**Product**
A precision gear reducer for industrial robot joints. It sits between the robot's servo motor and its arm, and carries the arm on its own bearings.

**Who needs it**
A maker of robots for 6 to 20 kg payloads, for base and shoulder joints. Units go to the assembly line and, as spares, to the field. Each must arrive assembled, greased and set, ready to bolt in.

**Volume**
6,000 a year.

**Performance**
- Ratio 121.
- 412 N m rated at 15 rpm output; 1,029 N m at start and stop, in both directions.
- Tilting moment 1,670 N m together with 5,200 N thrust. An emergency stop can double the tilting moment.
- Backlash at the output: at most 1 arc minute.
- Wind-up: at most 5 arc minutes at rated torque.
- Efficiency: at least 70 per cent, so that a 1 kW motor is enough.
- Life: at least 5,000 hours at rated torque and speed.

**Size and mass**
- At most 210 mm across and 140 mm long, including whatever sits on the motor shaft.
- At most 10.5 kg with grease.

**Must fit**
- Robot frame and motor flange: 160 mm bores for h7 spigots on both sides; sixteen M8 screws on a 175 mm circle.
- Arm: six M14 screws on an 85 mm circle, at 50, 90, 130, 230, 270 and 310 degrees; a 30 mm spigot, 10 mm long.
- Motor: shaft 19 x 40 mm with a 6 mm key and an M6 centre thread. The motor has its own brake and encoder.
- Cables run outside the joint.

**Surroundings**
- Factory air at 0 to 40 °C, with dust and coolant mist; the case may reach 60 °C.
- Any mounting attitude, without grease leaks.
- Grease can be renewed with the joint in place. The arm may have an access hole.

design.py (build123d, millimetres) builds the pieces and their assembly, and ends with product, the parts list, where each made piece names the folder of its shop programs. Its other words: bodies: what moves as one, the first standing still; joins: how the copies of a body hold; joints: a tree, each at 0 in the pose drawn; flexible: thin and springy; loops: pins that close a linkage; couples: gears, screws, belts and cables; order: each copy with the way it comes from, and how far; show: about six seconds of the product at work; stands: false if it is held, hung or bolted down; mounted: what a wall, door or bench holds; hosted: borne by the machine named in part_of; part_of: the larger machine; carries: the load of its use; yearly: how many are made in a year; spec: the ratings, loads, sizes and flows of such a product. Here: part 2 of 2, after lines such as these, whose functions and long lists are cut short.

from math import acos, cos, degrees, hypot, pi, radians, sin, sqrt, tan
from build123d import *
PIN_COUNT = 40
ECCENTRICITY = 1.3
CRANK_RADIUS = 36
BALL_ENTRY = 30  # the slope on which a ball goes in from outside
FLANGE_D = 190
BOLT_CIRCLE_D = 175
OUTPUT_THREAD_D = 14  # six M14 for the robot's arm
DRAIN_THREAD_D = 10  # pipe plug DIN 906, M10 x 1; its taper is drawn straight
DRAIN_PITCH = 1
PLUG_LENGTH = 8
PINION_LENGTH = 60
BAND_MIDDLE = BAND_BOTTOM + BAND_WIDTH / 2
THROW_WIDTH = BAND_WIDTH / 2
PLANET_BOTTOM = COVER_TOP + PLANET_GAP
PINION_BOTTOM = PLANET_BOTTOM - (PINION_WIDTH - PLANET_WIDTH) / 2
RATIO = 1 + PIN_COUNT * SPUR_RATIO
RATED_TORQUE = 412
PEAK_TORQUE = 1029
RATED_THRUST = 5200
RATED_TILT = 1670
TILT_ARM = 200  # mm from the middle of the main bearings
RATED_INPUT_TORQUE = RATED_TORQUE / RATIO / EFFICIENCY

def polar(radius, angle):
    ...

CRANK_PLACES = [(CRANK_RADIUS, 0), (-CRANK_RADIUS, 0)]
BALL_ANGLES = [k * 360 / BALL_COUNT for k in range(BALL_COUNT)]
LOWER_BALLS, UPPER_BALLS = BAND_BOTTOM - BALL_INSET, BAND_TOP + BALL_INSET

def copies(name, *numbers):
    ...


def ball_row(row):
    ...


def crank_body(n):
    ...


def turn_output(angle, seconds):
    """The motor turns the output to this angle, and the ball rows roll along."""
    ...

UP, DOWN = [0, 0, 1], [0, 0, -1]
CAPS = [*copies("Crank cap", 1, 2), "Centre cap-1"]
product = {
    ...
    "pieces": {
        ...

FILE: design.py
        "Centre cap": {"bought": "sealing cap VK 30 x 7, NBR on steel", "material": "rubber NBR", "finish": "black rubber", "grams": 7},
        "Drain plug": {"bought": "hexagon socket pipe plug DIN 906, M10 x 1, with thread sealant", "material": "steel C45", "finish": "blackened steel",
                       "threads": [{"male": True, "d": DRAIN_THREAD_D, "pitch": DRAIN_PITCH, "from": [0, 0, 0], "to": [0, 0, PLUG_LENGTH]}]},
        "O-ring": {"bought": "ORING 155x3", "material": "rubber NBR", "finish": "black rubber"},
    },
    "bodies": {
        "housing": ["Housing-1"],
        "carrier": ["Output flange-1", "Carrier cover-1", *copies("Carrier screw", 1, 2, 3, 4), *copies("Dowel", 1, 2),
                    *copies("Bearing cup", 1, 2, 3, 4), *copies("Shim", 1, 2), *copies("Bore circlip", 1, 2), *CAPS, "Drain plug-1"],
        "pinion": ["Input pinion-1"],
        "crank 1": crank_body(1),
        "crank 2": crank_body(2),
        "lower disc": ["Cycloid disc-1"],
        "upper disc": ["Cycloid disc-2"],
        "lower ball row": ["Ball cage-1", *ball_row(0)],
        "upper ball row": ["Ball cage-2", *ball_row(1)],
    },
    "joins": [
        *[[ring, "Housing-1", "press"] for ring in copies("Outer ring", 1, 2)],
        ["Lip seal-1", "Housing-1", "press"],
        *[[cap, "Output flange-1", "press"] for cap in CAPS],
        *[[dowel, half, "press"] for dowel in copies("Dowel", 1, 2) for half in ("Output flange-1", "Carrier cover-1")],
        *[[cup, "Output flange-1", "press"] for cup in copies("Bearing cup", 1, 2)],
        *[[cup, "Carrier cover-1", "press"] for cup in copies("Bearing cup", 3, 4)],
        *[[cone, f"Crankshaft-{n}", "press"] for n in (1, 2) for cone in copies("Bearing cone", n, n + 2)],
        *[[ball, f"Ball cage-{row + 1}", "snap"] for row in (0, 1) for ball in ball_row(row)],
    ],
    "joints": [
        {"name": "input", "type": "hinge", "on": "housing", "moves": "pinion", "at": [0, 0, PLANET_BOTTOM], "axis": UP, "hosted": True},
        {"name": "output", "type": "hinge", "on": "housing", "moves": "carrier", "at": [0, 0, BAND_MIDDLE], "axis": UP},
        *[{"name": f"crank {n}", "type": "hinge", "on": "carrier", "moves": f"crank {n}", "at": [*place, BAND_MIDDLE], "axis": UP} for n, place in enumerate(CRANK_PLACES, 1)],
        {"name": "lower disc", "type": "hinge", "on": "crank 1", "moves": "lower disc", "at": [CRANK_RADIUS + ECCENTRICITY, 0, BAND_MIDDLE - THROW_WIDTH / 2], "axis": UP},
        {"name": "upper disc", "type": "hinge", "on": "crank 1", "moves": "upper disc", "at": [CRANK_RADIUS - ECCENTRICITY, 0, BAND_MIDDLE + THROW_WIDTH / 2], "axis": UP},
        {"name": "lower ball row", "type": "hinge", "on": "housing", "moves": "lower ball row", "at": [0, 0, LOWER_BALLS], "axis": UP},
        {"name": "upper ball row", "type": "hinge", "on": "housing", "moves": "upper ball row", "at": [0, 0, UPPER_BALLS], "axis": UP},
    ],
    "loops": [
        {"between": ["lower disc", "crank 2"], "at": [-CRANK_RADIUS + ECCENTRICITY, 0, BAND_MIDDLE - THROW_WIDTH / 2], "axis": UP},
        {"between": ["upper disc", "crank 2"], "at": [-CRANK_RADIUS - ECCENTRICITY, 0, BAND_MIDDLE + THROW_WIDTH / 2], "axis": UP},
    ],
    "couples": [
        *[{"follows": f"crank {n}", "drive": "input", "ratio": -PIN_COUNT / RATIO, "between": [f"Planet gear-{n}", "Input pinion-1"]} for n in (1, 2)],
        {"follows": "output", "drive": "crank 1", "ratio": -1 / PIN_COUNT, "between": ["Ring pin-1", "Cycloid disc-1"]},  # both discs bear on all the pins in turn
    ],
    "order": [
        *[{"group": f"ball row {row + 1}", "steps": [
            {"put": [f"Ball cage-{row + 1}"]},
            *[{"put": [ball], "from": [*polar(1, angle), way * tan(radians(BALL_ENTRY))], "travel": 10} for ball, angle in zip(ball_row(row), BALL_ANGLES)],
        ]} for row, way in enumerate((1, -1))],
        {"group": "disc pack", "steps": [
            {"put": copies("Crankshaft", 1, 2)},
            {"put": copies("Roller set", 1, 2), "from": DOWN, "travel": 25},
            {"put": copies("Roller set", 3, 4), "from": UP, "travel": 45},
            {"put": ["Cycloid disc-1"], "from": DOWN, "travel": 25},
            {"put": ["Cycloid disc-2"], "from": UP, "travel": 45},
            {"put": copies("Thrust washer", 1, 2), "from": DOWN, "travel": 15},
            {"put": copies("Thrust washer", 3, 4), "from": UP, "travel": 35},
            {"put": copies("Bearing cone", 1, 2), "from": DOWN, "travel": 15},
            {"put": copies("Bearing cone", 3, 4), "from": UP, "travel": 35},
        ]},
        {"group": "case", "steps": [
            {"put": ["Housing-1"]},
            {"put": ["Outer ring-1"], "from": DOWN, "travel": 30},
        ]},
        {"put": ["Output flange-1"]},
        {"put": copies("Bearing cup", 1, 2), "from": UP, "travel": 40},
        {"put": ["@ball row 1"], "from": UP, "travel": 40},
        {"put": ["@case"], "from": UP, "travel": 50},
        {"put": ["@disc pack"], "from": UP, "travel": 50},
        {"put": copies("Ring pin", *range(1, PIN_COUNT + 1)), "from": UP, "travel": 55},
        {"put": ["Outer ring-2"], "from": UP, "travel": 35},
        {"put": ["@ball row 2"], "from": UP, "travel": 35},
        {"put": ["Carrier cover-1"], "from": UP, "travel": 35},
        {"put": copies("Dowel", 1, 2), "from": UP, "travel": 50},
        {"put": copies("Carrier screw", 1, 2, 3, 4), "from": UP, "travel": 50},
        {"put": copies("Bearing cup", 3, 4), "from": UP, "travel": 35},
        {"put": copies("Shim", 1, 2), "from": UP, "travel": 25},
        {"put": copies("Bore circlip", 1, 2), "from": UP, "travel": 25},
        {"put": copies("Shaft circlip", 1, 2), "from": UP, "travel": 15},
        {"put": copies("Planet gear", 1, 2), "from": UP, "travel": 15},
        {"put": copies("Shaft circlip", 3, 4), "from": UP, "travel": 10},
        {"put": ["Lip seal-1"], "from": DOWN, "travel": 15},
        {"put": CAPS, "from": DOWN, "travel": 20},
        {"put": ["Drain plug-1"], "from": DOWN, "travel": 15},
        {"put": ["O-ring-1"], "from": UP, "travel": 30},
        {"put": ["Input pinion-1"], "from": UP, "travel": 20},
    ],
    "show": [turn_output(6, 2), turn_output(180, 4)],
    "carries": [{"on": ["Output flange-1"], "newtons": RATED_THRUST}],
    "spec": {
        "size": [FLANGE_D, FLANGE_D, PINION_BOTTOM + PINION_LENGTH],
        "grams": 9300,
        "mates": [["Housing-1", f"PCD {BOLT_CIRCLE_D}"], ["Output flange-1", f"M{OUTPUT_THREAD_D}"]],
        "loads": [{"joint": "output", "newton_metres": PEAK_TORQUE},
                  {"on": "Output flange-1", "newtons": 1000 * RATED_TILT / TILT_ARM, "way": [1, 0, 0], "at": [0, 0, BAND_MIDDLE - TILT_ARM]}],
        "work": [{"drive": "input", "by": "motor", "out": "output", "travel": 360 / RATIO, "newtons": 1000 * RATED_TORQUE, "rated": 1000 * RATED_INPUT_TORQUE}],
    },
}
